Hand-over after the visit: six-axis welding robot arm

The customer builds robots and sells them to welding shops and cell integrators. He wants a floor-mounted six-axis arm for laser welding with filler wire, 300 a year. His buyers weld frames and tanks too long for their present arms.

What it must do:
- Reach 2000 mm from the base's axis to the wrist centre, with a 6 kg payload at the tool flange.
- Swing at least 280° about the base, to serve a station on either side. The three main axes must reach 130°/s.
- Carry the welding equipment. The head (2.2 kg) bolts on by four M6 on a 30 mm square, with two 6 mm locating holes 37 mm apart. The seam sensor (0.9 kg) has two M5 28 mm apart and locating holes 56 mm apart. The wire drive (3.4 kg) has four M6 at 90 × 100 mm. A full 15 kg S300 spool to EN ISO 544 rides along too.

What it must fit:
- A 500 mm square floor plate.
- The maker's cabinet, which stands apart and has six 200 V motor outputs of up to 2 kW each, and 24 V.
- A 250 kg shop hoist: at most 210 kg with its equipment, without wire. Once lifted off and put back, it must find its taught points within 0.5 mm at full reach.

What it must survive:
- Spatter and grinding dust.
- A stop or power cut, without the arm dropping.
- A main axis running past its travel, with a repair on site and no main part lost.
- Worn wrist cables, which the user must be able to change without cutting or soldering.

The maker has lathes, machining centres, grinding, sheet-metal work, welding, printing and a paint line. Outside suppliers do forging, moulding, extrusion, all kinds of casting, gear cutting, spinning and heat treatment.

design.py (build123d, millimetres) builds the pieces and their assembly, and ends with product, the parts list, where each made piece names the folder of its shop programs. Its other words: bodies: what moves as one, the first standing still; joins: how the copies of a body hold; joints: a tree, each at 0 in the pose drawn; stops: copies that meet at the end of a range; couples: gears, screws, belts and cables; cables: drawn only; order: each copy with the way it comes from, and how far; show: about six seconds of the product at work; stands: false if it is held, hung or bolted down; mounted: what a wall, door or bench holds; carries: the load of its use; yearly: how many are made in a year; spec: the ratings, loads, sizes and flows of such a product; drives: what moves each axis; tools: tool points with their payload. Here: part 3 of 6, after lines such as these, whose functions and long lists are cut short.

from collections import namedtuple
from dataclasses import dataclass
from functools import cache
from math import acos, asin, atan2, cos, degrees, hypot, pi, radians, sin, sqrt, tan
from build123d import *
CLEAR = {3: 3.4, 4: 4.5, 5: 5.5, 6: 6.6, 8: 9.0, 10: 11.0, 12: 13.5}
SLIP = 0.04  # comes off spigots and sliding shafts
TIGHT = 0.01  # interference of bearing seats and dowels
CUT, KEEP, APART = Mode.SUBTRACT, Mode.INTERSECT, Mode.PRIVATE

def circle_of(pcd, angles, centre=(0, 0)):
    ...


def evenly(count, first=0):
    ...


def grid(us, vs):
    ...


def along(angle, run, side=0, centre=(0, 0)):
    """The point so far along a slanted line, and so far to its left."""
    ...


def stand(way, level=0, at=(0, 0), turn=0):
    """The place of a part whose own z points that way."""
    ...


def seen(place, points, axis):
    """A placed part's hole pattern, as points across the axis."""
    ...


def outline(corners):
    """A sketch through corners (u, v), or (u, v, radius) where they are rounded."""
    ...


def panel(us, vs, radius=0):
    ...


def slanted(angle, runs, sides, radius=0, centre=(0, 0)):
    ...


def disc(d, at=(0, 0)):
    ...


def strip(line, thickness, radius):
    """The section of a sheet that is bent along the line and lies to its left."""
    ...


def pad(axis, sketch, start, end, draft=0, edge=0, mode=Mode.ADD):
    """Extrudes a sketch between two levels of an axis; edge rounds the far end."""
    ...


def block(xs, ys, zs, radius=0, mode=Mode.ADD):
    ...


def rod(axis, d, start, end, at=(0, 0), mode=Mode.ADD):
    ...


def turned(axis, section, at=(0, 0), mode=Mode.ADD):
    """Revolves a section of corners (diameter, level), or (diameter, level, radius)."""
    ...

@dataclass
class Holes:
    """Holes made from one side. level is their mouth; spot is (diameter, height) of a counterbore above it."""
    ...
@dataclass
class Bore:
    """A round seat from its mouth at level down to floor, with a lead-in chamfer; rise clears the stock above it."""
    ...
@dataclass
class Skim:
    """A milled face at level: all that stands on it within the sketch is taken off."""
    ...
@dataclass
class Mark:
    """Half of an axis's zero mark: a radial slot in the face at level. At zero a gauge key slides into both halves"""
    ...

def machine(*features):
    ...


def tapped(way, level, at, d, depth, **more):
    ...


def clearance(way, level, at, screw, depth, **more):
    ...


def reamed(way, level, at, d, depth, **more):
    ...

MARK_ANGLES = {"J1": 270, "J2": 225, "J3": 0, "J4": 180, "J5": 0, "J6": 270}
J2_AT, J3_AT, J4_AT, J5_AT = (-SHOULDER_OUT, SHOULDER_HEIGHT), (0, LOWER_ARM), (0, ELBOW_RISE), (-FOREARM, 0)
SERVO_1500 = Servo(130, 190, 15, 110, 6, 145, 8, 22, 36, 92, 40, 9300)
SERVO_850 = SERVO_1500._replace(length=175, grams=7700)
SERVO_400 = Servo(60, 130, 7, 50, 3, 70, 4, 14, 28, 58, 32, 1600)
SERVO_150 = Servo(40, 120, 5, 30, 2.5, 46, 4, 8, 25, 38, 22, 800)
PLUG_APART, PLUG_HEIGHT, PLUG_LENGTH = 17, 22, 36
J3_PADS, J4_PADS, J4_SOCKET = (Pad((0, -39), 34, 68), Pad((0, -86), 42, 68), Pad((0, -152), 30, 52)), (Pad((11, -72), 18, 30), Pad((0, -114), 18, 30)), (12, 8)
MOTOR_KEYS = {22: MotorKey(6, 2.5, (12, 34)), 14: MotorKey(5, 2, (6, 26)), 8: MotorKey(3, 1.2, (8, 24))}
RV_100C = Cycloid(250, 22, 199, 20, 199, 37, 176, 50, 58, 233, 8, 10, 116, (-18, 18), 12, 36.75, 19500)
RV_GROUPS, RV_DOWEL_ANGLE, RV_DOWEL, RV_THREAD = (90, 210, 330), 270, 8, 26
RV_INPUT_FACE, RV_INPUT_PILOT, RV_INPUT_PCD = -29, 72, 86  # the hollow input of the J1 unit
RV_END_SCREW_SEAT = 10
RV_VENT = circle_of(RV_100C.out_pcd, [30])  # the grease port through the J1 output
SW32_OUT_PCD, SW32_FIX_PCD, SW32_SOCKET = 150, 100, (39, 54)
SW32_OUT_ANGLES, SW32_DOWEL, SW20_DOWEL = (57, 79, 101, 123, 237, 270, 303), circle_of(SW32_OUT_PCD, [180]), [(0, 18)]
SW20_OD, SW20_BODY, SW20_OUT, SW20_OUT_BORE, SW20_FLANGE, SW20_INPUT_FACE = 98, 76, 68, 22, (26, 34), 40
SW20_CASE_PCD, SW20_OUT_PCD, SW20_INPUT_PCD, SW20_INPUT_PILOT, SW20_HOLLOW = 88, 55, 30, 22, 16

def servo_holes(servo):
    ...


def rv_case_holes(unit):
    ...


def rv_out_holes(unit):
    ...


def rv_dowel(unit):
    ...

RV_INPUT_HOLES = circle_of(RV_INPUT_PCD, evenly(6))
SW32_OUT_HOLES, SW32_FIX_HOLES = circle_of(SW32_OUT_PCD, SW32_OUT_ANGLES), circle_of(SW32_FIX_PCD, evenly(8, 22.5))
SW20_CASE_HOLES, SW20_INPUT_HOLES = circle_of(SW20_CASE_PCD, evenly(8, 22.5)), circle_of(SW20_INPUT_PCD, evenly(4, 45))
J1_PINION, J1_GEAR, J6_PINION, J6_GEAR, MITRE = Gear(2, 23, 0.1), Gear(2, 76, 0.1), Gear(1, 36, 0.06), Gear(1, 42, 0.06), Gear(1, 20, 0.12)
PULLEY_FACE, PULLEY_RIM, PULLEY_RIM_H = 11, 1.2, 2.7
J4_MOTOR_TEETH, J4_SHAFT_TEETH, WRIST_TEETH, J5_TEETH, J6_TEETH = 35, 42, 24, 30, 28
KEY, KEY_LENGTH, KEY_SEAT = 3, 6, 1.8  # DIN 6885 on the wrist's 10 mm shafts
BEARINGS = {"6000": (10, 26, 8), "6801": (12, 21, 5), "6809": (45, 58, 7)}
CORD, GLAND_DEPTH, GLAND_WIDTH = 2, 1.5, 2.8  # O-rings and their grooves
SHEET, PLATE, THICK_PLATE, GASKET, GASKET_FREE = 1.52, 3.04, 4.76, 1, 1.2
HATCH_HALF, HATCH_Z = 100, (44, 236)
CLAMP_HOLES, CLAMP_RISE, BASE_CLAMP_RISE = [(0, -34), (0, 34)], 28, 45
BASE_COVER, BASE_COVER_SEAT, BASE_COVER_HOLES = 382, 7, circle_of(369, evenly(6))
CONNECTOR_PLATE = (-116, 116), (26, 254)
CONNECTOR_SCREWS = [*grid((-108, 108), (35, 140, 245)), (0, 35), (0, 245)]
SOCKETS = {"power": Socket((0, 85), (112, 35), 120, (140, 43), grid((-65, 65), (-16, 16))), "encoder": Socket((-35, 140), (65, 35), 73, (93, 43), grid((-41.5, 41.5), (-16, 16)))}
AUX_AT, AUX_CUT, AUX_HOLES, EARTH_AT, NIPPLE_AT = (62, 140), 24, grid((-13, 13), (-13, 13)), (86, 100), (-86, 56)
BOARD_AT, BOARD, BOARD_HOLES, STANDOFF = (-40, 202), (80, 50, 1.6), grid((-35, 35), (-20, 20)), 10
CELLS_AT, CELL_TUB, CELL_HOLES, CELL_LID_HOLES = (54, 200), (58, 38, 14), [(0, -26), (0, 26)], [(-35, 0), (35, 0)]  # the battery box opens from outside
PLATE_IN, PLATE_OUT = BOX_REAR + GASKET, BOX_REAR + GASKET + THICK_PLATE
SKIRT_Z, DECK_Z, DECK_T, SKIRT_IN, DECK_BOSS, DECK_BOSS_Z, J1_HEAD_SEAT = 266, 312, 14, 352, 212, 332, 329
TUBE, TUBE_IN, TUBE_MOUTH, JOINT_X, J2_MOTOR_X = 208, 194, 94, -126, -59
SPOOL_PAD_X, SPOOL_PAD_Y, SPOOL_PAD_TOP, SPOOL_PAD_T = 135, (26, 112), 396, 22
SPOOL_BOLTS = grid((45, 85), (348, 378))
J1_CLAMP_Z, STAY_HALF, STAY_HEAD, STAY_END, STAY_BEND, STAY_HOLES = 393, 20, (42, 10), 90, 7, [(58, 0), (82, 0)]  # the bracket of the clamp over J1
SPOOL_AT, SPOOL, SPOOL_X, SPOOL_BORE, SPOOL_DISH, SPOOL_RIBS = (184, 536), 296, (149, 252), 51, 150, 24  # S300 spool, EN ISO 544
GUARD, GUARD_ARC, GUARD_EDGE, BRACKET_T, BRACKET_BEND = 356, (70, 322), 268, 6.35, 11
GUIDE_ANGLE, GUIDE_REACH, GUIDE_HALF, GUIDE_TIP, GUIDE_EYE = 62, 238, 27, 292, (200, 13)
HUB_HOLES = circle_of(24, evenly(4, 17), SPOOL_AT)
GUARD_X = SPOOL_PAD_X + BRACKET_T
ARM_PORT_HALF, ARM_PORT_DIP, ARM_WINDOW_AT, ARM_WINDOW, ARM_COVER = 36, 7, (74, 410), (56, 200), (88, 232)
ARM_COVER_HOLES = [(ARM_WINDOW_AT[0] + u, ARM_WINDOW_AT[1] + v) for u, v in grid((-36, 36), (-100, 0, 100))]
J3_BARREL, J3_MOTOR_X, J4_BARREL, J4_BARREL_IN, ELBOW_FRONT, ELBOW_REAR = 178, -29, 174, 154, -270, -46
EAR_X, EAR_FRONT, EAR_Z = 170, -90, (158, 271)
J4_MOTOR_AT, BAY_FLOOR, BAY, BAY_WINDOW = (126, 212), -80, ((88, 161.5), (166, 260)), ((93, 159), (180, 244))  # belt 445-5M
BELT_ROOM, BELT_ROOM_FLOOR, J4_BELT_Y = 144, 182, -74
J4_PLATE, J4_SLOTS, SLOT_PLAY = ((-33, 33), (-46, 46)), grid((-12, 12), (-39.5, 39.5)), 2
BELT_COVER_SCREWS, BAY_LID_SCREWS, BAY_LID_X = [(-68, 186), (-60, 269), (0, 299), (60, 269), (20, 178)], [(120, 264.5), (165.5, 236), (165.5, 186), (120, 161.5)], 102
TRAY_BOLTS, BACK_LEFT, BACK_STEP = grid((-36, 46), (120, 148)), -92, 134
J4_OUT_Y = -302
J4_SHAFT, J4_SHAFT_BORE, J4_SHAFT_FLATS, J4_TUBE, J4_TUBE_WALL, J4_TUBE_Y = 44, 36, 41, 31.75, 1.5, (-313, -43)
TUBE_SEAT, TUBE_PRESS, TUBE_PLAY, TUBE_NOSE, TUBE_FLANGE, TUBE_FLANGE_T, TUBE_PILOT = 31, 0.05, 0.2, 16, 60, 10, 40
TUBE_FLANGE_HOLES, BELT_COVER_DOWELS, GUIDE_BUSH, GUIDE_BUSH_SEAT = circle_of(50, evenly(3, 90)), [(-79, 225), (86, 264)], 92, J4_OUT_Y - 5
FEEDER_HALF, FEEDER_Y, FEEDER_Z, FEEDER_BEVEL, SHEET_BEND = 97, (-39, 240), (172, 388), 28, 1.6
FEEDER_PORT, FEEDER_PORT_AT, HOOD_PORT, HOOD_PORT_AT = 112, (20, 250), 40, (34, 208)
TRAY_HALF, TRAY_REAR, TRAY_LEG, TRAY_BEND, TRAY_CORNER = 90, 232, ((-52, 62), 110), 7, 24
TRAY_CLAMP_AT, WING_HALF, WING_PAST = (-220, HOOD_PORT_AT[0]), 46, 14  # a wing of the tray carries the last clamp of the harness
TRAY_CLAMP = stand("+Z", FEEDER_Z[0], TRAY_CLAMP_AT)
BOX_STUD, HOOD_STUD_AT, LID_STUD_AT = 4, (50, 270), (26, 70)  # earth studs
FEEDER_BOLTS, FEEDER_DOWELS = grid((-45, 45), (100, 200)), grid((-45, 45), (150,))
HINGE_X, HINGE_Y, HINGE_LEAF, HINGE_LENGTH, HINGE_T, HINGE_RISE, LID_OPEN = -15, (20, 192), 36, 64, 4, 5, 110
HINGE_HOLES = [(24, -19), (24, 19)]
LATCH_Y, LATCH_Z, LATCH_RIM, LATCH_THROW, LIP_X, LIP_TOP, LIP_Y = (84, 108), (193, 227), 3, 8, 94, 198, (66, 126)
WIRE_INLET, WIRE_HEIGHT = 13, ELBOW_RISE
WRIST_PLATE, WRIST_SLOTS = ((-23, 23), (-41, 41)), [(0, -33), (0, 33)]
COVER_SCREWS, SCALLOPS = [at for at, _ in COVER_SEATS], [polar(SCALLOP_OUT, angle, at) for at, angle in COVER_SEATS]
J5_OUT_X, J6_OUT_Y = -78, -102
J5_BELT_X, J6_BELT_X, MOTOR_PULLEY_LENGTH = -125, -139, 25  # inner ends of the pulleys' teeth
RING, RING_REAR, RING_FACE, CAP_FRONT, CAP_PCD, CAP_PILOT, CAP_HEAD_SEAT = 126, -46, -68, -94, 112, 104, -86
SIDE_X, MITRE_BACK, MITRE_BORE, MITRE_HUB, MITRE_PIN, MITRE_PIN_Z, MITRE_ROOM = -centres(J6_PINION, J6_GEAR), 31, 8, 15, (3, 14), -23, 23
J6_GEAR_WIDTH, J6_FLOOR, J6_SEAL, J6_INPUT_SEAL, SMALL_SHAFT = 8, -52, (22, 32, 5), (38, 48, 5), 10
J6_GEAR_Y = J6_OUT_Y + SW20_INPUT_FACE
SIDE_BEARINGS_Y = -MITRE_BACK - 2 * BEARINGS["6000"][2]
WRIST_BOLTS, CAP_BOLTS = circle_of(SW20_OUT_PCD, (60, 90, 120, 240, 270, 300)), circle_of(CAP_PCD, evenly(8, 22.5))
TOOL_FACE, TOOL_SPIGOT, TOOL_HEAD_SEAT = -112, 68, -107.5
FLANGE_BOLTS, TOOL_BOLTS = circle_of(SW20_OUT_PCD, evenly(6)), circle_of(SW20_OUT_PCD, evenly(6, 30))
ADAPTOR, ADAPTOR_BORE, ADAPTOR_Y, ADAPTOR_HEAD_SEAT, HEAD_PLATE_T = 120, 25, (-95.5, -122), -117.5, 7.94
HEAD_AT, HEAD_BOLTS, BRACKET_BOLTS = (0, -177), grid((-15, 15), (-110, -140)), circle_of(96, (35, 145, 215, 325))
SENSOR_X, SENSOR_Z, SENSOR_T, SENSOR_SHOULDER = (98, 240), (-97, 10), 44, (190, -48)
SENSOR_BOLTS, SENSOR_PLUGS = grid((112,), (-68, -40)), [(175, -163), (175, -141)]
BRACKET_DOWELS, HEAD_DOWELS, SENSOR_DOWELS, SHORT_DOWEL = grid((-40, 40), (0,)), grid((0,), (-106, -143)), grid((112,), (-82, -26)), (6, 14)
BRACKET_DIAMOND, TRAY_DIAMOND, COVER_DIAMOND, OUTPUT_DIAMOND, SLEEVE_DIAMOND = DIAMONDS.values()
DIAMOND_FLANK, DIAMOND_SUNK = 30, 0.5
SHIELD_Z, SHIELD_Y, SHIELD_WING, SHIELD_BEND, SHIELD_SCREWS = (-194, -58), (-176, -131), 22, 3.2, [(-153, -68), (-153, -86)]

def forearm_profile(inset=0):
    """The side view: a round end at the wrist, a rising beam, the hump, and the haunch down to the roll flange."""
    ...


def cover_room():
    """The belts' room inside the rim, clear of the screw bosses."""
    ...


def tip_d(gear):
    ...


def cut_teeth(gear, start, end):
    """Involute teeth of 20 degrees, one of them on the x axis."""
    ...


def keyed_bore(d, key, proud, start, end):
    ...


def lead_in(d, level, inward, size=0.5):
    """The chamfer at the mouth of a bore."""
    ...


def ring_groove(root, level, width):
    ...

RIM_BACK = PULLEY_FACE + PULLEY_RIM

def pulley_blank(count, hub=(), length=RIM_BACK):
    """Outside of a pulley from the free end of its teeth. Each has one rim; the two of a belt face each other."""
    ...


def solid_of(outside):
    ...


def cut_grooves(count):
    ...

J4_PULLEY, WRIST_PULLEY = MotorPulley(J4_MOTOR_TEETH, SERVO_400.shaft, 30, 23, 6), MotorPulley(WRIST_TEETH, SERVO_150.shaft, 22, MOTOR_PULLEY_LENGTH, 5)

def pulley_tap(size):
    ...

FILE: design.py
def motor_pulley(size):
    """The key carries the torque, at 15 MPa or less; the set screw bears on the key and only keeps the pulley in its place."""
    with BuildPart() as wheel:
        solid_of(pulley_blank(size.teeth, size.hub, size.length))
        keyed_bore(size.bore, *MOTOR_KEYS[size.bore][:2], 0, size.length)
        lead_in(size.bore, 0, 1)
        lead_in(size.bore, size.length, -1)
        machine(pulley_tap(size))
        cut_grooves(size.teeth)
    return wheel.part


@cache
def make_j4_motor_pulley():
    return motor_pulley(J4_PULLEY)


@cache
def make_wrist_motor_pulley():
    return motor_pulley(WRIST_PULLEY)


J5_PULLEY_LENGTH = J5_OUT_X - SW20_INPUT_FACE - J5_BELT_X + PULLEY_FACE
J5_PULLEY_OUTSIDE = pulley_blank(J5_TEETH, 38, J5_PULLEY_LENGTH)
J5_PULLEY_BEARING = Bore("-Z", 0, BEARINGS["6801"][2], BEARINGS["6801"][1] - TIGHT, lead=0.3)
J5_PULLEY_WAY = Holes("-Z", 0, [(0, 0)], 18.5, J5_PULLEY_LENGTH, through=True)
J5_PULLEY_PILOT = Bore("+Z", J5_PULLEY_LENGTH, J5_PULLEY_LENGTH - 3.5, SW20_INPUT_PILOT, lead=0.3)
J5_PULLEY_HOLES = clearance("-Z", 7, SW20_INPUT_HOLES, 3, J5_PULLEY_LENGTH - 7, spot=(6, 7))


@cache
def make_j5_pulley():
    with BuildPart() as wheel:
        solid_of(J5_PULLEY_OUTSIDE)
        machine(J5_PULLEY_BEARING, J5_PULLEY_WAY, J5_PULLEY_PILOT, J5_PULLEY_HOLES)
        cut_grooves(J5_TEETH)
    return wheel.part


@cache
def make_j6_pulley():
    with BuildPart() as wheel:
        solid_of(pulley_blank(J6_TEETH))
        keyed_bore(SMALL_SHAFT, KEY, KEY - KEY_SEAT, 0, RIM_BACK)
        lead_in(SMALL_SHAFT, 0, 1, 0.3)
        cut_grooves(J6_TEETH)
    return wheel.part


J4_SHAFT_REAR = J4_BELT_Y + PULLEY_FACE
J4_SHAFT_LENGTH, J4_SHAFT_SEAT, J4_FLATS_LENGTH = J4_SHAFT_REAR - J4_OUT_Y - SW32_SOCKET[0] - 1, J4_SHAFT_REAR - BAY_FLOOR, 18
J4_SHAFT_OUTSIDE = [*pulley_blank(J4_SHAFT_TEETH), (48, RIM_BACK), (48, J4_SHAFT_SEAT), (BEARINGS["6809"][0] + TIGHT, J4_SHAFT_SEAT), (BEARINGS["6809"][0] + TIGHT, J4_SHAFT_SEAT + 11),
                    (J4_SHAFT - SLIP, J4_SHAFT_SEAT + 13), (J4_SHAFT - SLIP, J4_SHAFT_LENGTH - 1), (J4_SHAFT - 2, J4_SHAFT_LENGTH)]
SNAP_RING, SNAP_RING_Z = (43.8, 48.4, 1.5), J4_SHAFT_SEAT + BEARINGS["6809"][2] + 0.1
J4_FLATS_PLAY = 0.1  # in the socket of the reducer's input; 0.9 minutes of arc at J4
J4_FLATS = [Skim(sign + "X", side * (J4_SHAFT_FLATS - J4_FLATS_PLAY) / 2, panel((-J4_SHAFT, J4_SHAFT), (J4_SHAFT_LENGTH - J4_FLATS_LENGTH, J4_SHAFT_LENGTH + 1)), 3) for sign, side in zip("+-", (1, -1))]


@cache
def make_j4_drive_shaft():
    with BuildPart() as shaft:
        solid_of(J4_SHAFT_OUTSIDE)
        rod("Z", J4_SHAFT_BORE, 0, J4_SHAFT_LENGTH, mode=CUT)
        lead_in(J4_SHAFT_BORE, 0, 1)
        ring_groove(SNAP_RING[0], SNAP_RING_Z, SNAP_RING[2])
        machine(*J4_FLATS)
        cut_grooves(J4_SHAFT_TEETH)
    return shaft.part


# The wrist's shafts lie along -z from the apex of the mitre gears: a cross-drilled nose, a bearing seat, a collar, and a keyed end.
Shaft = namedtuple("Shaft", "seat_end collar collar_end end")
SHAFT_NOSE = -15
CROSS_SHAFT = Shaft(J5_OUT_X - SIDE_X, BEARINGS["6801"][0] + TIGHT, J6_BELT_X - SIDE_X, J6_BELT_X - SIDE_X - RIM_BACK + 0.7)
SIDE_SHAFT = Shaft(SIDE_BEARINGS_Y, 13, J6_GEAR_Y + J6_GEAR_WIDTH, J6_GEAR_Y + 0.5)
SHAFT_PIN_HOLE = Holes("+X", MITRE_BORE / 2, [(0, MITRE_PIN_Z)], MITRE_PIN[0], MITRE_BORE, through=True)


def shaft_outside(size):
    nose, seat, end = MITRE_BORE - SLIP, BEARINGS["6000"][0] + TIGHT, SMALL_SHAFT - SLIP
    return [(nose - 1, SHAFT_NOSE), (nose, SHAFT_NOSE - 0.5), (nose, -MITRE_BACK - 0.2), (seat - 0.6, -MITRE_BACK - 0.2), (seat, -MITRE_BACK - 0.5), (seat, size.seat_end), (size.collar, size.seat_end),
            (size.collar, size.collar_end + 0.3), (size.collar - 0.6, size.collar_end), (end, size.collar_end), (end, size.end + 0.3), (end - 0.6, size.end)]


def key_middle(size):
    return (size.collar_end + size.end) / 2


def key_outline(size):
    with BuildSketch() as key:
        with Locations((0, key_middle(size))):
            SlotOverall(KEY_LENGTH, KEY, rotation=90)
    return key.sketch


def keyseat(size):
    return Skim("+X", SMALL_SHAFT / 2 - KEY_SEAT, key_outline(size), KEY_SEAT)


def shaft_tap(size):
    return tapped("-Z", size.end, [(0, 0)], 4, 9)


def wrist_shaft(size):
    with BuildPart() as shaft:
        solid_of(shaft_outside(size))
        machine(SHAFT_PIN_HOLE, keyseat(size), shaft_tap(size))
    return shaft.part


@cache
def make_cross_shaft():
    return wrist_shaft(CROSS_SHAFT)


@cache
def make_side_shaft():
    return wrist_shaft(SIDE_SHAFT)


@cache
def make_j6_pinion():
    with BuildPart() as pinion:
        rod("Z", tip_d(J6_PINION), 0, J6_GEAR_WIDTH)
        keyed_bore(SMALL_SHAFT, KEY, KEY - KEY_SEAT, 0, J6_GEAR_WIDTH)
        lead_in(SMALL_SHAFT, J6_GEAR_WIDTH, -1, 0.3)
        cut_teeth(J6_PINION, 0, J6_GEAR_WIDTH)
    return pinion.part


J6_HUB_END = J6_FLOOR + J6_SEAL[2] + 2 - J6_GEAR_Y
J6_GEAR_HUB = [(J6_SEAL[0], J6_GEAR_WIDTH), (J6_SEAL[0], J6_HUB_END - 1.5), (J6_SEAL[0] - 1.5, J6_HUB_END)]
J6_GEAR_PILOT = Bore("-Z", 0, 3.5, SW20_INPUT_PILOT, lead=0.3)
J6_GEAR_HOLES = clearance("+Z", J6_GEAR_WIDTH - 3.2, SW20_INPUT_HOLES, 3, J6_GEAR_WIDTH - 3.2, spot=(6, 3.2))


@cache
def make_j6_gear():
    with BuildPart() as gear:
        rod("Z", tip_d(J6_GEAR), 0, J6_GEAR_WIDTH)
        solid_of(J6_GEAR_HUB)
        rod("Z", SW20_HOLLOW, 0, J6_HUB_END, mode=CUT)
        machine(J6_GEAR_PILOT, J6_GEAR_HOLES)
        cut_teeth(J6_GEAR, 0, J6_GEAR_WIDTH)
    return gear.part


J4_TUBE_LENGTH, TUBE_SPIGOT = J4_TUBE_Y[1] - J4_TUBE_Y[0], J4_TUBE_Y[1] - ELBOW_REAR
J4_TUBE_SHOULDER = J4_TUBE_LENGTH - TUBE_SPIGOT - TUBE_FLANGE_T
J4_TUBE_OUTSIDE = [(TUBE_SEAT - 1, 0), (TUBE_SEAT, 1), (TUBE_SEAT, TUBE_NOSE), (J4_TUBE, TUBE_NOSE), (J4_TUBE, J4_TUBE_SHOULDER), (TUBE_SEAT + TUBE_PRESS, J4_TUBE_SHOULDER),
                   (TUBE_SEAT + TUBE_PRESS, J4_TUBE_LENGTH - 1), (TUBE_SEAT - 1, J4_TUBE_LENGTH)]


@cache
def make_j4_cable_tube():
    """Keeps the cables off the fast drive shaft; z = 0 is its front end."""
    with BuildPart() as tube:
        solid_of(J4_TUBE_OUTSIDE)
        rod("Z", J4_TUBE - 2 * J4_TUBE_WALL, 0, J4_TUBE_LENGTH, mode=CUT)
    return tube.part


TUBE_FLANGE_OUTSIDE = [(TUBE_FLANGE - 1, -TUBE_FLANGE_T), (TUBE_FLANGE, 0.5 - TUBE_FLANGE_T), (TUBE_FLANGE, 0), (TUBE_PILOT - TUBE_PLAY, 0), (TUBE_PILOT - TUBE_PLAY, TUBE_SPIGOT - 0.5),
                       (TUBE_PILOT - TUBE_PLAY - 1, TUBE_SPIGOT)]
TUBE_FLANGE_INSIDE = [(TUBE_SEAT + 0.4, -TUBE_FLANGE_T), (TUBE_SEAT, 0.3 - TUBE_FLANGE_T), (TUBE_SEAT, TUBE_SPIGOT)]
TUBE_FLANGE_TAPS = tapped("+Z", 0, TUBE_FLANGE_HOLES, 4, TUBE_FLANGE_T, through=True)


@cache
def make_j4_tube_flange():
    """z = 0 lies on the inside of the belt cover; that face, the spigot and the bore are turned in one chucking."""
    with BuildPart() as flange:
        turned("Z", TUBE_FLANGE_OUTSIDE + TUBE_FLANGE_INSIDE[::-1])
        machine(TUBE_FLANGE_TAPS)
    return flange.part


BUSH_DISC, BUSH_HUB, BUSH_LENGTH, BUSH_PRESS, BUSH_LIP, BUSH_LIP_Z = 4, 42, 12, 0.1, 27, GUIDE_BUSH_SEAT - J4_TUBE_Y[0] + 1.5
BUSH_PLAY = 0.5  # on the tube, before pressing: the seat and the warmth of the reducer close the acetal's bore
BUSH_OUTSIDE = [(GUIDE_BUSH + BUSH_PRESS, -BUSH_DISC), (GUIDE_BUSH + BUSH_PRESS, -0.5), (GUIDE_BUSH - 1, 0), (BUSH_HUB + 4, 0), (BUSH_HUB, 2), (BUSH_HUB, BUSH_LENGTH - 1), (BUSH_HUB - 2, BUSH_LENGTH)]
BUSH_INSIDE = [(TUBE_SEAT + 4, -BUSH_DISC), (TUBE_SEAT + BUSH_PLAY, 2 - BUSH_DISC), (TUBE_SEAT + BUSH_PLAY, BUSH_LIP_Z), (BUSH_LIP, BUSH_LIP_Z), (BUSH_LIP, BUSH_LENGTH - 3), (BUSH_LIP + 4, BUSH_LENGTH)]


@cache
def make_j4_guide_bush():
    """Turns with the sleeve on the nose of the cable tube, at 50 rpm at most; its lip keeps the cables off the tube's edge."""
    with BuildPart() as bush:
        turned("Z", BUSH_OUTSIDE + BUSH_INSIDE[::-1])
    return bush.part


# ---------------------------------------------------------------- the front of the wrist

CAP_LENGTH, CAP_SPIGOT, CAP_SEAT = RING_FACE - CAP_FRONT, 2.5, SW20_FLANGE[1] - SW20_FLANGE[0]
CAP_OUTSIDE = [(CAP_PILOT - 1, -CAP_SPIGOT), (CAP_PILOT - SLIP, 0.5 - CAP_SPIGOT), (CAP_PILOT - SLIP, 0), (RING - 1, 0), (RING, 0.5), (RING, CAP_LENGTH - 1), (RING - 2, CAP_LENGTH)]
CAP_INSIDE = [(SW20_OD + 1, -CAP_SPIGOT), (SW20_OD + 1, CAP_SEAT), (SW20_BODY + 1, CAP_SEAT), (SW20_BODY, CAP_SEAT + 0.5), (SW20_BODY, CAP_LENGTH)]
CAP_TAPS = tapped("-Z", CAP_SEAT, SW20_CASE_HOLES, 4, 9)
CAP_HOLES = clearance("+Z", RING_FACE - CAP_HEAD_SEAT, CAP_BOLTS, 4, RING_FACE - CAP_HEAD_SEAT, spot=(8, CAP_HEAD_SEAT - CAP_FRONT))
CAP_MARK = Mark("+Z", CAP_LENGTH, (RING / 2 + 6, RING / 2 - 5), MARK_ANGLES["J6"])

@cache
def make_j6_cap():
    with BuildPart() as cap:
        turned("Z", CAP_OUTSIDE + CAP_INSIDE[::-1])
        machine(CAP_TAPS, CAP_HOLES, CAP_MARK)
    return cap.part


FLANGE_T = J6_OUT_Y - TOOL_FACE
FLANGE_OUTSIDE = [(SW20_OUT_BORE - 1, -3), (SW20_OUT_BORE - SLIP, -2.5), (SW20_OUT_BORE - SLIP, 0), (TOOL_SPIGOT - SLIP, 0), (TOOL_SPIGOT - SLIP, FLANGE_T - 0.5), (TOOL_SPIGOT - 1, FLANGE_T)]
FLANGE_HOLES = clearance("+Z", J6_OUT_Y - TOOL_HEAD_SEAT, FLANGE_BOLTS, 4, J6_OUT_Y - TOOL_HEAD_SEAT, spot=(8, TOOL_HEAD_SEAT - TOOL_FACE))
FLANGE_TAPS = tapped("+Z", FLANGE_T, TOOL_BOLTS, 4, FLANGE_T, through=True)
FLANGE_DOWEL = reamed("+Z", FLANGE_T, SW20_DOWEL, 4 - TIGHT, FLANGE_T, through=True)


@cache
def make_tool_flange():
    with BuildPart() as flange:
        turned("Z", [*FLANGE_OUTSIDE, (SW20_HOLLOW, FLANGE_T), (SW20_HOLLOW, -3)])
        machine(FLANGE_HOLES, FLANGE_TAPS, FLANGE_DOWEL)
    return flange.part


ADAPTOR_REAR, ADAPTOR_FRONT = (TOOL_FACE - y for y in ADAPTOR_Y)
ADAPTOR_OUTSIDE = [(ADAPTOR - 2, ADAPTOR_REAR), (ADAPTOR, ADAPTOR_REAR + 1), (ADAPTOR, ADAPTOR_FRONT - 2), (ADAPTOR - 4, ADAPTOR_FRONT)]
ADAPTOR_INSIDE = [(SW20_BODY + 4, ADAPTOR_REAR), (SW20_BODY + 4, 1 - FLANGE_T), (TOOL_SPIGOT + 1, 1 - FLANGE_T), (TOOL_SPIGOT, 1.5 - FLANGE_T), (TOOL_SPIGOT, 0), (ADAPTOR_BORE, 0), (ADAPTOR_BORE, ADAPTOR_FRONT)]
ADAPTOR_HOLES = clearance("+Z", TOOL_FACE - ADAPTOR_HEAD_SEAT, TOOL_BOLTS, 4, TOOL_FACE - ADAPTOR_HEAD_SEAT, spot=(8, ADAPTOR_HEAD_SEAT - ADAPTOR_Y[1]))
ADAPTOR_TAPS = tapped("+Z", ADAPTOR_FRONT, BRACKET_BOLTS, 6, 14)
ADAPTOR_DOWEL = reamed("+Z", ADAPTOR_FRONT, SW20_DOWEL, 4.02, ADAPTOR_FRONT, through=True)
DOWEL_SLIP, DOWEL_ROOM = SHORT_DOWEL[0] + 0.02, 8
ADAPTOR_SEATS = reamed("+Z", ADAPTOR_FRONT, BRACKET_DOWELS, DOWEL_SLIP, DOWEL_ROOM)
ADAPTOR_MARK = Mark("-Z", ADAPTOR_REAR, (ADAPTOR / 2 + 6, ADAPTOR / 2 - 4), MARK_ANGLES["J6"])


@cache
def make_head_adaptor():
    with BuildPart() as adaptor:
        turned("Z", ADAPTOR_OUTSIDE + ADAPTOR_INSIDE[::-1])
        machine(ADAPTOR_HOLES, ADAPTOR_TAPS, ADAPTOR_DOWEL, ADAPTOR_SEATS, ADAPTOR_MARK)
    return adaptor.part


HEAD_PLATE = [(-49, 37, 9), (-49, -38, 9), (-26, -64, 12), (-26, -151, 8), (26, -151, 8), (26, -90, 12), (124, -90, 8), (124, -18, 8), (49, -18, 12), (49, 37, 9)]
HEAD_PLATE_HOLES = [clearance("+Z", HEAD_PLATE_T, BRACKET_BOLTS + HEAD_BOLTS, 6, HEAD_PLATE_T), clearance("+Z", HEAD_PLATE_T, SENSOR_BOLTS, 5, HEAD_PLATE_T),
                    *[reamed("+Z", HEAD_PLATE_T, at, d - TIGHT, HEAD_PLATE_T, through=True) for *at, d in zip(BRACKET_DOWELS, HEAD_DOWELS, SENSOR_DOWELS, (SHORT_DOWEL[0], BRACKET_DIAMOND.shank))]]


@cache
def make_head_bracket():
    with BuildPart() as bracket:
        pad("Z", outline(HEAD_PLATE), 0, HEAD_PLATE_T)
        rod("Z", ADAPTOR_BORE, 0, HEAD_PLATE_T, mode=CUT)  # leaves the hollow of J6 open
        machine(*HEAD_PLATE_HOLES)
    return bracket.part


# ---------------------------------------------------------------- sheet pieces


def pierce(axis, d, points, start, end):
    add([rod(axis, d, start, end, at, APART) for at in points], mode=CUT)


def centred(size, radius=0, at=(0, 0)):
    return Pos(*at) * panel(*[(-side / 2, side / 2) for side in size[:2]], radius)


def shifted(points, at):
    return [(at[0] + u, at[1] + v) for u, v in points]


@cache
def make_spatter_shield():
    (front, rear), web, wing = SHIELD_Y, SENSOR_X[0], SENSOR_X[0] + SHIELD_WING
    with BuildPart() as shield:
        pad("Z", strip([(wing, front + PLATE), (web, front + PLATE), (web, rear - PLATE), (wing, rear - PLATE)], PLATE, SHIELD_BEND), SHIELD_Z[0], SENSOR_Z[0] - 1)
        pad("X", outline([(front + 7, SENSOR_Z[0] - 2), (rear - 7, SENSOR_Z[0] - 2), (rear - 7, SHIELD_Z[1], 4), (front + 7, SHIELD_Z[1], 4)]), web - PLATE, web)
        pierce("X", CLEAR[4], SHIELD_SCREWS, web - PLATE, web)
    return shield.part


@cache
def make_arm_cover():
    """Closes the window of the core"""
    with BuildPart() as cover:
        pad("Z", centred(ARM_COVER, 12), 0, PLATE)
        pierce("Z", CLEAR[5], shifted(ARM_COVER_HOLES, [-c for c in ARM_WINDOW_AT]), 0, PLATE)
    return cover.part


@cache
def make_base_cover():
    """Shuts the drum from below. The J1 motor comes out with the dowelled gear housing, or downward with the robot lifted off its dowels"""
    with BuildPart() as cover:
        rod("Z", BASE_COVER, 0, SHEET)
        pierce("Z", CLEAR[5], BASE_COVER_HOLES, 0, SHEET)
    return cover.part


PLATE_TAPS = [tapped("+Y", PLATE_OUT, [*[at for size in SOCKETS.values() for at in shifted(size.holes, size.at)], *shifted(CELL_HOLES, CELLS_AT)], 4, THICK_PLATE, through=True),
              tapped("+Y", PLATE_OUT, shifted(AUX_HOLES, AUX_AT), 3, THICK_PLATE, through=True), tapped("+Y", PLATE_OUT, [NIPPLE_AT], 10, THICK_PLATE, through=True, fine=1)]
STANDOFF_D, EARTH_STUD = 4.2, 6
PLATE_SEATS = [Holes("+Y", PLATE_OUT, at, d, THICK_PLATE, through=True) for at, d in ((shifted(BOARD_HOLES, BOARD_AT), STANDOFF_D), ([EARTH_AT], EARTH_STUD))]


@cache
def make_connector_plate():
    """Faces the rear"""
    with BuildPart() as plate:
        pad("Y", panel(*CONNECTOR_PLATE, 6), PLATE_IN, PLATE_OUT)
        for size in SOCKETS.values():
            pad("Y", centred(size.cut, 3, size.at), PLATE_IN, PLATE_OUT, mode=CUT)
        pad("Y", centred([side + 1 for side in CELL_TUB], 3, CELLS_AT), PLATE_IN, PLATE_OUT, mode=CUT)
        pierce("Y", CLEAR[5], CONNECTOR_SCREWS, PLATE_IN, PLATE_OUT)
        pierce("Y", AUX_CUT, [AUX_AT], PLATE_IN, PLATE_OUT)
        machine(*PLATE_TAPS, *PLATE_SEATS)
    return plate.part


@cache
def make_connector_gasket():
    with BuildPart() as gasket:
        pad("Z", panel(*CONNECTOR_PLATE, 6), 0, GASKET_FREE)
        pad("Z", panel((-HATCH_HALF, HATCH_HALF), HATCH_Z, 12), 0, GASKET_FREE, mode=CUT)
        pierce("Z", CLEAR[5], CONNECTOR_SCREWS, 0, GASKET_FREE)
    return gasket.part


@cache
def make_forearm_gasket():
    with BuildPart() as gasket:
        pad("Z", forearm_profile(), 0, GASKET_FREE)
        pad("Z", cover_room(), 0, GASKET_FREE, mode=CUT)
        pierce("Z", CLEAR[4], COVER_SCREWS, 0, GASKET_FREE)
    return gasket.part


@cache
def make_battery_board():
    """Joins the two back-up cells through a diode each and a fuse, and shares them among the six encoders"""
    with BuildPart() as board:
        pad("Z", centred(BOARD), 0, BOARD[2])
        pierce("Z", 3.2, BOARD_HOLES, 0, BOARD[2])
    return board.part


def motor_taps(servo):
    return tapped("+Z", THICK_PLATE, servo_holes(servo), servo.screw, THICK_PLATE, through=True)


def motor_plate(servo, size, slots):
    """Slides on its slots to tension the belt"""
    with BuildSketch() as blank:
        add(panel(*size, 6))
        Circle(servo.pilot / 2 + 0.1, mode=CUT)
        with Locations(*slots):
            SlotCenterToCenter(2 * SLOT_PLAY, CLEAR[4], mode=CUT)
    with BuildPart() as plate:
        extrude(blank.sketch, THICK_PLATE)
        machine(motor_taps(servo))
    return plate.part


@cache
def make_j4_motor_plate():
    return motor_plate(SERVO_400, J4_PLATE, J4_SLOTS)


@cache
def make_wrist_motor_plate():
    return motor_plate(SERVO_150, WRIST_PLATE, WRIST_SLOTS)


BELT_COVER_SEATS = reamed("+Y", ELBOW_REAR + PLATE, BELT_COVER_DOWELS, 4.02, PLATE, through=True)
TUBE_FLANGE_PLACE = stand("+Y", ELBOW_REAR, J4_AT)


@cache
def make_j4_belt_cover():
    """Closes the rear of the elbow and carries the J4 cable tube"""
    low, edge = FEEDER_Z[0] - 1, BAY_LID_X - 0.5
    with BuildSketch() as blank:
        add(disc(J4_BARREL, J4_AT))
        add(panel((-J4_BARREL, J4_BARREL), (0, low)), mode=CUT)
        add(outline([(0, low), (BAY[0][0] - 8, low), (BAY[0][0] - 8, EAR_Z[0] - 3), (edge, EAR_Z[0] - 3), (edge, EAR_Z[1]), (0, EAR_Z[1])]))
    with BuildPart() as cover:
        pad("Y", blank.sketch, ELBOW_REAR, ELBOW_REAR + PLATE)
        pierce("Y", CLEAR[4], BELT_COVER_SCREWS + seen(TUBE_FLANGE_PLACE, TUBE_FLANGE_HOLES, "Y"), ELBOW_REAR, ELBOW_REAR + PLATE)
        pierce("Y", TUBE_PILOT, [J4_AT], ELBOW_REAR, ELBOW_REAR + PLATE)
        machine(BELT_COVER_SEATS)
    return cover.part


@cache
def make_j4_bay_lid():
    """Comes off beside the feeder box, and bares the J4 belt and the screws that tension it"""
    low, high, edge = EAR_Z[0] - 3, EAR_Z[1], EAR_X + 1
    with BuildPart() as lid:
        pad("Y", outline([(BAY_LID_X, low), (edge, low, 8), (edge, high, 8), (BAY_LID_X, high)]), ELBOW_REAR, ELBOW_REAR + PLATE)
        pierce("Y", CLEAR[4], BAY_LID_SCREWS, ELBOW_REAR, ELBOW_REAR + PLATE)
    return lid.part


STAY_TAPS = tapped("-X", CLAMP_RISE, [(v, J1_CLAMP_Z) for _, v in CLAMP_HOLES], 5, THICK_PLATE, through=True)


@cache
def make_harness_bracket():
    """Holds the whole harness upright over J1, before the J2 motor's cables leave it"""
    (wide, high), neck = STAY_HEAD, J1_CLAMP_Z - STAY_HEAD[1]
    with BuildPart() as bracket:
        pad("Y", strip([(CLAMP_RISE, neck - 8), (CLAMP_RISE, DECK_BOSS_Z), (STAY_END, DECK_BOSS_Z)], THICK_PLATE, STAY_BEND), -STAY_HALF, STAY_HALF)
        fillet(bracket.edges().filter_by(Axis.Z).group_by(Axis.X)[-1], 8)
        half = [(STAY_HALF, neck - 8), (STAY_HALF, neck, 5), (wide, neck, 5), (wide, J1_CLAMP_Z + high, 5)]
        pad("X", outline(half + [(-u, *rest) for u, *rest in half[::-1]]), CLAMP_RISE, CLAMP_RISE + THICK_PLATE)
        pierce("Z", CLEAR[5], STAY_HOLES, DECK_BOSS_Z, DECK_BOSS_Z + THICK_PLATE)
        machine(STAY_TAPS)
    return bracket.part


TRAY_UNDER, TRAY_LEG_BACK = FEEDER_Z[0] - THICK_PLATE, ELBOW_REAR + THICK_PLATE
TRAY_DOWELS = [reamed("+Z", FEEDER_Z[0], [at], d - TIGHT, THICK_PLATE, through=True) for at, d in zip(FEEDER_DOWELS, (SHORT_DOWEL[0], TRAY_DIAMOND.shank))]
TRAY_TAPS = tapped("+Z", FEEDER_Z[0], seen(TRAY_CLAMP, CLAMP_HOLES, "Z"), 5, THICK_PLATE, through=True)


@cache
def make_feeder_tray():
    (left, right), foot = TRAY_LEG
    root = ELBOW_REAR + THICK_PLATE + TRAY_BEND + 6
    tip, front, rear = TRAY_CLAMP_AT[0] - WING_PAST, TRAY_CLAMP_AT[1] - WING_HALF, TRAY_CLAMP_AT[1] + WING_HALF
    with BuildPart() as tray:
        pad("X", strip([(TRAY_LEG_BACK, foot), (TRAY_LEG_BACK, TRAY_UNDER), (root, TRAY_UNDER)], THICK_PLATE, TRAY_BEND), left, right)
        fillet(tray.edges().filter_by(Axis.Y).group_by(Axis.Z)[0], TRAY_CORNER)
        pad("Z", outline([(left, root), (right, root), (TRAY_HALF, root + TRAY_HALF - right), (TRAY_HALF, TRAY_REAR, 6), (-TRAY_HALF, TRAY_REAR, 6),
                          (-TRAY_HALF, rear, 15), (tip, rear, 8), (tip, front, 8), (left + root - front, front, 15)]), TRAY_UNDER, FEEDER_Z[0])
        pierce("Y", CLEAR[6], TRAY_BOLTS, ELBOW_REAR, TRAY_LEG_BACK)
        pierce("Z", CLEAR[6], FEEDER_BOLTS, TRAY_UNDER, FEEDER_Z[0])
        machine(*TRAY_DOWELS, TRAY_TAPS)
    return tray.part


FEEDER_FLOOR, FEEDER_IN, FEEDER_ROOF = FEEDER_Z[0] + SHEET, FEEDER_HALF - SHEET, FEEDER_Z[1] - SHEET
FEEDER_EAVE = [(FEEDER_IN, FEEDER_ROOF - FEEDER_BEVEL), (FEEDER_IN - FEEDER_BEVEL, FEEDER_ROOF)]
LID_GAP, LID_SKIRT, LID_LIP, CLINCH_HOLE = 1, FEEDER_Z[0] + 2, 12, 5.4


@cache
def make_feeder_frame():
    """Floor, front wall and rear wall in one, with a lip for the latch."""
    (front, rear), (eave, ridge) = FEEDER_Y, FEEDER_EAVE
    top, low = FEEDER_ROOF + 1, FEEDER_FLOOR + SHEET_BEND
    wall = outline([(FEEDER_IN, FEEDER_Z[0]), (*eave, SHEET_BEND), (*ridge, SHEET_BEND), (-ridge[0], ridge[1], SHEET_BEND), (-eave[0], eave[1], SHEET_BEND), (-FEEDER_IN, FEEDER_Z[0])])
    root = LIP_X - SHEET - SHEET_BEND
    with BuildPart() as frame:
        pad("X", strip([(front + SHEET, top), (front + SHEET, FEEDER_FLOOR), (rear - SHEET, FEEDER_FLOOR), (rear - SHEET, top)][::-1], SHEET, SHEET_BEND), -FEEDER_IN, FEEDER_IN)
        pad("Y", wall, front, rear, mode=KEEP)
        block((root - 2, FEEDER_HALF), (LIP_Y[0] - 2, LIP_Y[1] + 2), (FEEDER_Z[0], low), mode=CUT)
        pad("Y", strip([(LIP_X - SHEET, LIP_TOP), (LIP_X - SHEET, FEEDER_FLOOR), (root - 3, FEEDER_FLOOR)], SHEET, SHEET_BEND), *LIP_Y)
        pierce("Y", FEEDER_PORT, [FEEDER_PORT_AT], front, front + SHEET)
        pierce("Y", WIRE_INLET, [(0, WIRE_HEIGHT)], rear - SHEET, rear)
        pierce("Z", CLEAR[6], FEEDER_BOLTS + FEEDER_DOWELS, FEEDER_Z[0], FEEDER_FLOOR)
    return frame.part


def hinge_screws(side):
    return [(HINGE_X + side * u, y + v) for y in HINGE_Y for u, v in HINGE_HOLES]


@cache
def make_feeder_hood():
    with BuildPart() as hood:
        line = [(-FEEDER_IN, FEEDER_Z[0]), *[(-x, z) for x, z in FEEDER_EAVE], (HINGE_X - LID_GAP, FEEDER_ROOF)]
        pad("Y", strip(line, SHEET, SHEET_BEND), *FEEDER_Y)
        pierce("X", HOOD_PORT, [HOOD_PORT_AT], -FEEDER_HALF, -FEEDER_IN)
        pierce("X", BOX_STUD, [HOOD_STUD_AT], -FEEDER_HALF, -FEEDER_IN)
        pierce("Z", CLINCH_HOLE, hinge_screws(-1), FEEDER_ROOF, FEEDER_Z[1])
    return hood.part


@cache
def make_feeder_lid():
    """Its lower edge is turned out as a lip to pull on."""
    with BuildPart() as lid:
        pad("Y", strip([(HINGE_X + LID_GAP, FEEDER_ROOF), *FEEDER_EAVE[::-1], (FEEDER_IN, LID_SKIRT), (FEEDER_HALF + LID_LIP, LID_SKIRT)], SHEET, SHEET_BEND), *FEEDER_Y)
        pad("X", panel(LATCH_Y, LATCH_Z), FEEDER_IN, FEEDER_HALF, mode=CUT)
        pierce("Z", CLINCH_HOLE, hinge_screws(1), FEEDER_ROOF, FEEDER_Z[1])
        pierce("Z", BOX_STUD, [LID_STUD_AT], FEEDER_ROOF, FEEDER_Z[1])
    return lid.part


def guide_place():
    """x runs from the spool's centre out to the wire guide, z along the spool's axis."""
    return stand("+X", 0, SPOOL_AT, GUIDE_ANGLE)


@cache
def make_spool_bracket():
    """Bolts to the turret, carries the hub, and bends over the spool as the guide for the wire's conduit."""
    (front, rear), foot, neck = SPOOL_PAD_Y, DECK_Z + 20, GUIDE_REACH - 40
    on_bar = lambda run, side: along(GUIDE_ANGLE, run, side, SPOOL_AT)
    with BuildPart() as guide:
        pad("Y", strip([(GUIDE_REACH - BRACKET_T, GUIDE_TIP), (GUIDE_REACH - BRACKET_T, GUARD_X), (neck, GUARD_X)], BRACKET_T, BRACKET_BEND), -GUIDE_HALF, GUIDE_HALF)
        pierce("X", GUIDE_EYE[1], [(0, GUIDE_EYE[0])], neck, GUIDE_REACH)
    with BuildPart() as bracket:
        pad("X", outline([(front, foot, 8), (rear, foot, 8), (*on_bar(0, -45), 60), on_bar(90, -GUIDE_HALF), on_bar(neck, -GUIDE_HALF), on_bar(neck, GUIDE_HALF), on_bar(90, GUIDE_HALF),
                          (*on_bar(0, 45), 60), (front, SPOOL_PAD_TOP, 20)]), SPOOL_PAD_X, GUARD_X)
        add(guide_place() * guide.part)
        pierce("X", CLEAR[8], SPOOL_BOLTS, SPOOL_PAD_X, GUARD_X)
        pierce("X", CLEAR[6], HUB_HOLES, SPOOL_PAD_X, GUARD_X)
    return bracket.part


@cache
def make_guard_disc():
    with BuildPart() as guard:
        rod("Z", GUARD - 2 * SHEET, 0, SHEET)
        pierce("Z", CLEAR[6], shifted(HUB_HOLES, [-c for c in SPOOL_AT]), 0, SHEET)
    return guard.part


@cache
def make_guard_band():
    """Open toward the rear, where the wire leaves."""
    with BuildPart() as band:
        with BuildSketch(Plane.XZ):
            with Locations((GUARD / 2, 0)):
                Rectangle(SHEET, GUARD_EDGE - GUARD_X, align=(Align.MAX, Align.MIN))
        revolve(axis=Axis.Z, revolution_arc=GUARD_ARC[1] - GUARD_ARC[0])
    return band.part


# ---------------------------------------------------------------- standard parts

HEADS = {"ISO4762": {3: (5.5, 3, 2.5), 4: (7, 4, 3), 5: (8.5, 5, 4), 6: (10, 6, 5), 8: (13, 8, 6), 10: (16, 10, 8), 12: (18, 12, 10)},
         "ISO7380": {3: (5.7, 1.65, 2), 4: (7.6, 2.2, 2.5), 5: (9.5, 2.75, 3), 6: (10.5, 3.3, 4)}, "ISO10642": {4: (8.96, 2.48, 2.5)}}


def hexagon(across_flats):
    with BuildSketch() as sketch:
        RegularPolygon(across_flats / 2, 6, major_radius=False)
    return sketch.sketch


@cache
def make_screw(standard, d, length):
    with BuildPart() as screw:
        if standard == "ISO4026":
            solid_of([(d, 0), (d, 0.5 - length), (d - 1, -length)])
            pad("Z", hexagon(d / 2), 0, -1.5, mode=CUT)
        else:
            across, high, key = HEADS[standard][d]
            head = {"ISO4762": [(d, 0), (across, 0), (across, 0.9 * high), (across - 0.2 * high, high)],
                    "ISO7380": [(d, 0), (across, 0), (across, 0.15 * high), (0.8 * across, 0.7 * high), (0.41 * across, high)], "ISO10642": [(d, -high), (across, 0)]}[standard]
            solid_of([(0.8 * d, -length), (d, 0.1 * d - length), *head])
            pad("Z", hexagon(key), head[-1][1], head[-1][1] - 0.55 * high, mode=CUT)
    return screw.part


@cache
def make_ring(bore, outside, width):
    with BuildPart() as ring:
        turned("Z", [(bore, 0), (outside, 0), (outside, width), (bore, width)])
    return ring.part


def make_bearing_ring(name, which):
    bore, outside, width = BEARINGS[name]
    race = round(bore + 0.32 * (outside - bore), 1)
    return make_ring(bore, race, width) if which == "inner" else make_ring(race + 0.5, outside, width)


@cache
def make_dowel(d, length):
    with BuildPart() as dowel:
        solid_of([(0.8 * d, 0), (d, 0.1 * d), (d, length - 0.1 * d), (0.8 * d, length)])
    return dowel.part


@cache
def make_diamond_pin(size):
    """Its head stands on z = 0, its lands lie on y, and its x points at the round dowel or the pilot"""
    shank, shank_l, head, head_l, land, _ = size
    slope = tan(radians(DIAMOND_FLANK))
    wide = (land + head * slope) / 2
    with BuildSketch() as relief:
        add(disc(2 * head))
        add(outline([(wide, 0), (0, wide / slope), (-wide, 0), (0, -wide / slope)]), mode=CUT)
    with BuildPart() as pin:
        solid_of([(shank - 1, -shank_l), (shank, 0.5 - shank_l), (shank, 0), (head, 0), (head, head_l - 0.5), (head - 1, head_l)])
        pad("Z", relief.sketch, 0, head_l, mode=CUT)
    return pin.part


@cache
def make_o_ring(bore):
    with BuildPart() as ring:
        Torus(bore / 2 + CORD / 2, CORD / 2)
    return ring.part


@cache
def make_lip_seal(size):
    bore, outside, width = size
    with BuildPart() as seal:
        turned("Z", [(outside, 0), (outside, width), (outside - 3, width), (outside - 3, 1.2), (bore + 3.5, 1.2), (bore + 2.5, width - 1), (bore - 0.3, width - 1.5), (bore + 1.2, 0)])
    return seal.part


@cache
def make_key():
    with BuildPart() as key:
        with BuildSketch(Plane.YZ):
            SlotOverall(KEY_LENGTH, KEY, rotation=90)
        extrude(amount=KEY)
    return key.part


@cache
def make_grease_plug():
    with BuildPart() as plug:
        solid_of([(9, -8), (10, -7.5), (10, 0), (14, 0), (14, 2.5), (13, 3)])
        pad("Z", hexagon(5), 3, -2, mode=CUT)
    return plug.part


@cache
def make_pipe_plug():
    with BuildPart() as plug:
        solid_of([(7, -8), (8, -7.5), (8, 0)])
        pad("Z", hexagon(4), 0, -4, mode=CUT)
    return plug.part


HOSE, FITTING_END, NIPPLE_END = 6, 18, -18


@cache
def make_hose_fitting():
    with BuildPart() as fitting:
        solid_of([(9, -8), (10, -7.5), (10, 0), (11, 0), (11, FITTING_END)])
        pad("Z", hexagon(14), 0, 6)
        rod("Z", HOSE - 2, -8, FITTING_END, mode=CUT)
    return fitting.part


@cache
def make_grease_nipple():
    with BuildPart() as nipple:
        solid_of([(8.6, NIPPLE_END), (8.6, -7), (10, -6), (10, 0), (8, 0), (8, 7), (4.8, 9), (6.5, 11.5), (4.5, 14)])
        pad("Z", hexagon(12), 0, 5)
        rod("Z", HOSE - 2, NIPPLE_END, 4, mode=CUT)
    return nipple.part


@cache
def make_eyebolt():
    with BuildPart() as bolt:
        solid_of([(9, -17), (10, -16.5), (10, 0), (25, 0), (25, 3), (13, 9)])
        with Locations((0, 0, 22.5)):
            Torus(17.5, 5, rotation=(0, 90, 0))
    return bolt.part


NUTS = {4: (7, 3.2), 6: (10, 5.2)}


@cache
def make_nut(d):
    across, high = NUTS[d]
    with BuildPart() as nut:
        pad("Z", hexagon(across), 0, high)
        rod("Z", d, 0, high, mode=CUT)
    return nut.part


@cache
def make_coiled_pin(d, length):
    """As it sits in its hole; its coils are drawn as one wall"""
    with BuildPart() as pin:
        turned("Z", [(0.6 * d, -length / 2), (0.9 * d, -length / 2), (d, 0.7 - length / 2), (d, length / 2 - 0.7), (0.9 * d, length / 2), (0.6 * d, length / 2)])
    return pin.part


@cache
def make_clinch_nut():
    with BuildPart() as nut:
        turned("Z", [(4, -0.9), (CLINCH_HOLE, -0.9), (CLINCH_HOLE, 0), (7.9, 0), (7.9, 2), (4, 2)])
    return nut.part


STANDOFF_THREAD = 6


@cache
def make_standoff():
    with BuildPart() as standoff:
        rod("Z", STANDOFF_D, 0, STANDOFF)
        rod("Z", STANDOFF_D + 0.25, 0, 1)  # the head, which is pressed into the plate
        rod("Z", 3, STANDOFF - STANDOFF_THREAD, STANDOFF, mode=CUT)
    return standoff.part


@cache
def make_earth_stud(d, length):
    with BuildPart() as stud:
        solid_of([(d, 0), (d, length - 0.1 * d), (0.8 * d, length)])
    return stud.part


# ---------------------------------------------------------------- motors and reducers

ROTOR_HOLD, SHAFT_SHOULDER, END_SCREW_DEPTH = 30, 9, 18


def plug_places(servo):
    """Where the power and encoder cables leave a motor whose plugs are drawn with it, and which way."""
    if servo is SERVO_850:
        return [((at[0] - PLUG_LENGTH + 14, top + 18, at[1]), (-1, 0, 0)) for at, _, top in J3_PADS[1:]]
    if servo.frame > 60:
        return [((side * PLUG_APART, servo.frame / 2 + PLUG_HEIGHT, servo.cap_l - servo.length + PLUG_LENGTH + 8), (0, 0, 1)) for side in (1, -1)]
    return [((x, servo.cap / 2 + 3.5, 18 - servo.length), (0, 0, 1)) for x in (4.5, -4.5)]


J4_SOCKETS = [tapped("+Y", top, [at], *J4_SOCKET, fine=1, runout=0.5) for at, _, top in J4_PADS]


def motor_plugs(servo):
    """The large motors' angled plugs are drawn in one with the case"""
    pads = {SERVO_850: J3_PADS, SERVO_400: J4_PADS}.get(servo, ())
    for at, side, top in pads:
        pad("Y", centred((side, side), 3, at), servo.cap / 3, top)
        if servo is SERVO_850:
            add([rod("Y", 5.5, top, top + 2, corner, APART) for corner in shifted(grid(*[(4 - side / 2, side / 2 - 4)] * 2), at)])
    if servo is SERVO_400:
        return machine(*J4_SOCKETS)
    for k, ((x, y, z), _) in enumerate(plug_places(servo)):
        if servo is SERVO_850:
            d = (26, 20)[k]
            rod("Y", d - 4, pads[k + 1].top, y, pads[k + 1].at)
            turned("X", [(0, x + PLUG_LENGTH), (d, x + PLUG_LENGTH, 6), (d, x + 8), (d - 10, x + 6), (d - 10, x), (0, x)], (y, z))
        elif servo.frame > 60:
            rod("Y", 22, servo.frame / 2 - 2, y, (x, z - PLUG_LENGTH + 14))
            turned("Z", [(0, z - PLUG_LENGTH), (26, z - PLUG_LENGTH, 6), (26, z - 8), (16, z - 6), (16, z), (0, z)], (x, y))
        else:
            block((x - 4, x + 4), (y - 7, y + 3.5), (z - 12, z))


@cache
def make_servo_case(servo):
    """The flange face is z = 0; behind it lie the stator, the brake, and the encoder under its cap."""
    frame, back, corner = (servo.frame, servo.frame), servo.cap_l - servo.length, servo.frame / 16
    with BuildSketch() as waist:
        add(centred(frame, corner))
        for angle in evenly(4, 45):
            add(slanted(angle, (servo.pcd / 2 - servo.screw, servo.frame), (-servo.screw * 1.1, servo.screw * 1.1), servo.screw), mode=CUT)
    with BuildSketch() as stator:
        add(waist.sketch)
        add(centred((servo.frame - 2, servo.frame - 2)), mode=KEEP)
    with BuildPart() as case:
        pad("Z", centred(frame, corner), 0, -servo.ear)
        pad("Z", stator.sketch, -servo.ear, back)
        pad("Z", waist.sketch, back + servo.frame / 4, back)
        solid_of([(servo.cap, back), (servo.cap, -servo.length, 3)])
        solid_of([(servo.pilot - SLIP, 0), (servo.pilot - SLIP, servo.pilot_h - 0.5), (servo.pilot - 1, servo.pilot_h)])
        motor_plugs(servo)
        if servo.frame > 60:
            corners = grid((8 - servo.frame / 2, servo.frame / 2 - 8), (-servo.frame / 4, servo.frame / 4))
            add([rod("Z", 8, back, back - 3, at, APART) for at in circle_of(servo.cap + 18, evenly(4, 45)) + corners])
        pierce("Z", CLEAR[servo.screw], servo_holes(servo), -servo.ear, 0)
        rod("Z", rotor_body(servo) + 0.1, -ROTOR_HOLD - 0.1, servo.pilot_h, mode=CUT)
        turned("Z", [(0, -ROTOR_HOLD - 0.1), (servo.frame / 2 + 0.6, -ROTOR_HOLD - 0.1), (servo.frame / 2 + 0.6, -9.9), (0, -9.9)], mode=CUT)
    return case.part


def rotor_body(servo):
    return servo.shaft + 3 if servo.frame > 60 else servo.shaft - SLIP


def rotor_tap(servo):
    return tapped("+Z", servo.shaft_l, [(0, 0)], 6, END_SCREW_DEPTH)


@cache
def make_servo_rotor(servo):
    """Every shaft has a key, and the large ones a tapped end."""
    shaft, key = servo.shaft - SLIP, MOTOR_KEYS[servo.shaft]
    with BuildPart() as rotor:
        shoulder = [(rotor_body(servo), SHAFT_SHOULDER), (shaft, SHAFT_SHOULDER)] * (servo.frame > 60)
        solid_of([(servo.frame / 2, -ROTOR_HOLD), (servo.frame / 2, -10), (rotor_body(servo), -10), *shoulder, (shaft, servo.shaft_l - 0.5), (shaft - 1, servo.shaft_l)])
        block((0, servo.shaft / 2 + key.proud), (SLIP / 2 - key.width / 2, key.width / 2 - SLIP / 2), key.span)
        if servo.frame > 60:
            machine(rotor_tap(servo))
    return rotor.part


GLAND_Z, FACE_RING, VENT_RING = -8, 40, 11
RV_BEARING_Z, RV_RUN = (4, 34), 0.1


def roller_race(d, low, high, grow):
    """The shoulder by which a unit's own bearing holds its inner part."""
    return [(d + 2 * grow, low - grow), (d + 4 + 2 * grow, low - grow), (d + 4 + 2 * grow, high + grow), (d + 2 * grow, high + grow)]


def rv_out_tap(unit):
    return tapped("+Z", unit.out_h, rv_out_holes(unit), unit.out_screw, RV_THREAD)


def rv_carrier(unit, grow):
    """Outside of the output, which the main bearings hold in the case."""
    small, large = unit.out - SLIP + 2 * grow, unit.out + 12 + 2 * grow
    return [(small, -unit.pilot_h), (small, RV_BEARING_Z[0] - grow), (large, RV_BEARING_Z[0] - grow), (large, RV_BEARING_Z[1] + grow), (small, RV_BEARING_Z[1] + grow)]


@cache
def make_rv_case(unit):
    pilot, gland = unit.pilot - SLIP, unit.pilot - 2 * GLAND_DEPTH
    with BuildPart() as case:
        turned("Z", [(pilot - 2, -unit.pilot_h), (pilot, 1 - unit.pilot_h), (pilot, GLAND_Z - GLAND_WIDTH / 2), (gland, GLAND_Z - GLAND_WIDTH / 2), (gland, GLAND_Z + GLAND_WIDTH / 2),
                     (pilot, GLAND_Z + GLAND_WIDTH / 2), (pilot, 0), (unit.od, 0), (unit.od, unit.flange), (unit.body, unit.flange), (unit.body, unit.body_h),
                     (unit.out - SLIP + 2 * RV_RUN, unit.body_h), *rv_carrier(unit, RV_RUN)[::-1]])
        pierce("Z", CLEAR[unit.case_screw], rv_case_holes(unit), 0, unit.flange)
    return case.part


@cache
def make_rv_output(unit):
    with BuildPart() as output:
        solid_of([*rv_carrier(unit, 0), (unit.out - SLIP, unit.out_h - 0.5), (unit.out - 1, unit.out_h)])
        rod("Z", unit.bore, -unit.pilot_h, unit.out_h, mode=CUT)
        if unit is RV_100C:
            recess = RV_HOLLOW_INPUT + 2 * RV_RUN
            turned("Z", [(0, -unit.pilot_h), (recess, -unit.pilot_h), *roller_race(RV_HOLLOW_INPUT, RV_INPUT_TOP - 5, RV_INPUT_TOP, RV_RUN)[:3], (0, RV_INPUT_TOP + RV_RUN)], mode=CUT)
            pierce("Z", 6, RV_VENT, -unit.pilot_h, unit.out_h)
        else:
            add(Pos(0, 0, unit.out_h - GLAND_DEPTH) * make_ring(FACE_RING + CORD - GLAND_WIDTH, FACE_RING + CORD + GLAND_WIDTH, GLAND_DEPTH), mode=CUT)
        machine(rv_out_tap(unit), Holes("+Z", unit.out_h, rv_dowel(unit), RV_DOWEL - TIGHT, 10))
    return output.part


RV_HOLLOW_INPUT, RV_INPUT_TOP = 100, -12
RV_INPUT_TAPS = tapped("-Z", RV_INPUT_FACE, RV_INPUT_HOLES, 6, 12)


@cache
def make_rv_hollow_input():
    with BuildPart() as ring:
        turned("Z", [(RV_100C.bore, RV_INPUT_FACE - 6), (RV_INPUT_PILOT - SLIP, RV_INPUT_FACE - 6), (RV_INPUT_PILOT - SLIP, RV_INPUT_FACE), (RV_HOLLOW_INPUT, RV_INPUT_FACE),
                     *roller_race(RV_HOLLOW_INPUT, RV_INPUT_TOP - 5, RV_INPUT_TOP, 0)[:3], (RV_100C.bore, RV_INPUT_TOP)])
        machine(RV_INPUT_TAPS)
    return ring.part

@cache
def make_rv_input(unit, motor_x):
    """The input gear, in the motor's coordinates: keyed to its shaft and drawn onto the shoulder by an end screw."""
    seat, tip = SERVO_1500.shaft_l + RV_END_SCREW_SEAT, motor_x - JOINT_X + 20
    with BuildPart() as gear:
        turned("Z", [(SERVO_1500.shaft, SHAFT_SHOULDER), (38, SHAFT_SHOULDER), (38, seat - 1), (unit.bore - 2 * RV_RUN, seat - 1), (unit.bore - 2 * RV_RUN, tip), (12, tip), (12, seat),
                     (CLEAR[6], seat), (CLEAR[6], SERVO_1500.shaft_l + 1), (SERVO_1500.shaft, SERVO_1500.shaft_l + 1)])
        keyed_bore(SERVO_1500.shaft, *MOTOR_KEYS[SERVO_1500.shaft][:2], SHAFT_SHOULDER, SERVO_1500.shaft_l + 1)
    return gear.part


SW32_RACE, SW32_INPUT, SW_RUN = 134, 56, 0.1
SW32_OUT_TAPS = tapped("+Z", 0, SW32_OUT_HOLES, 5, 12)
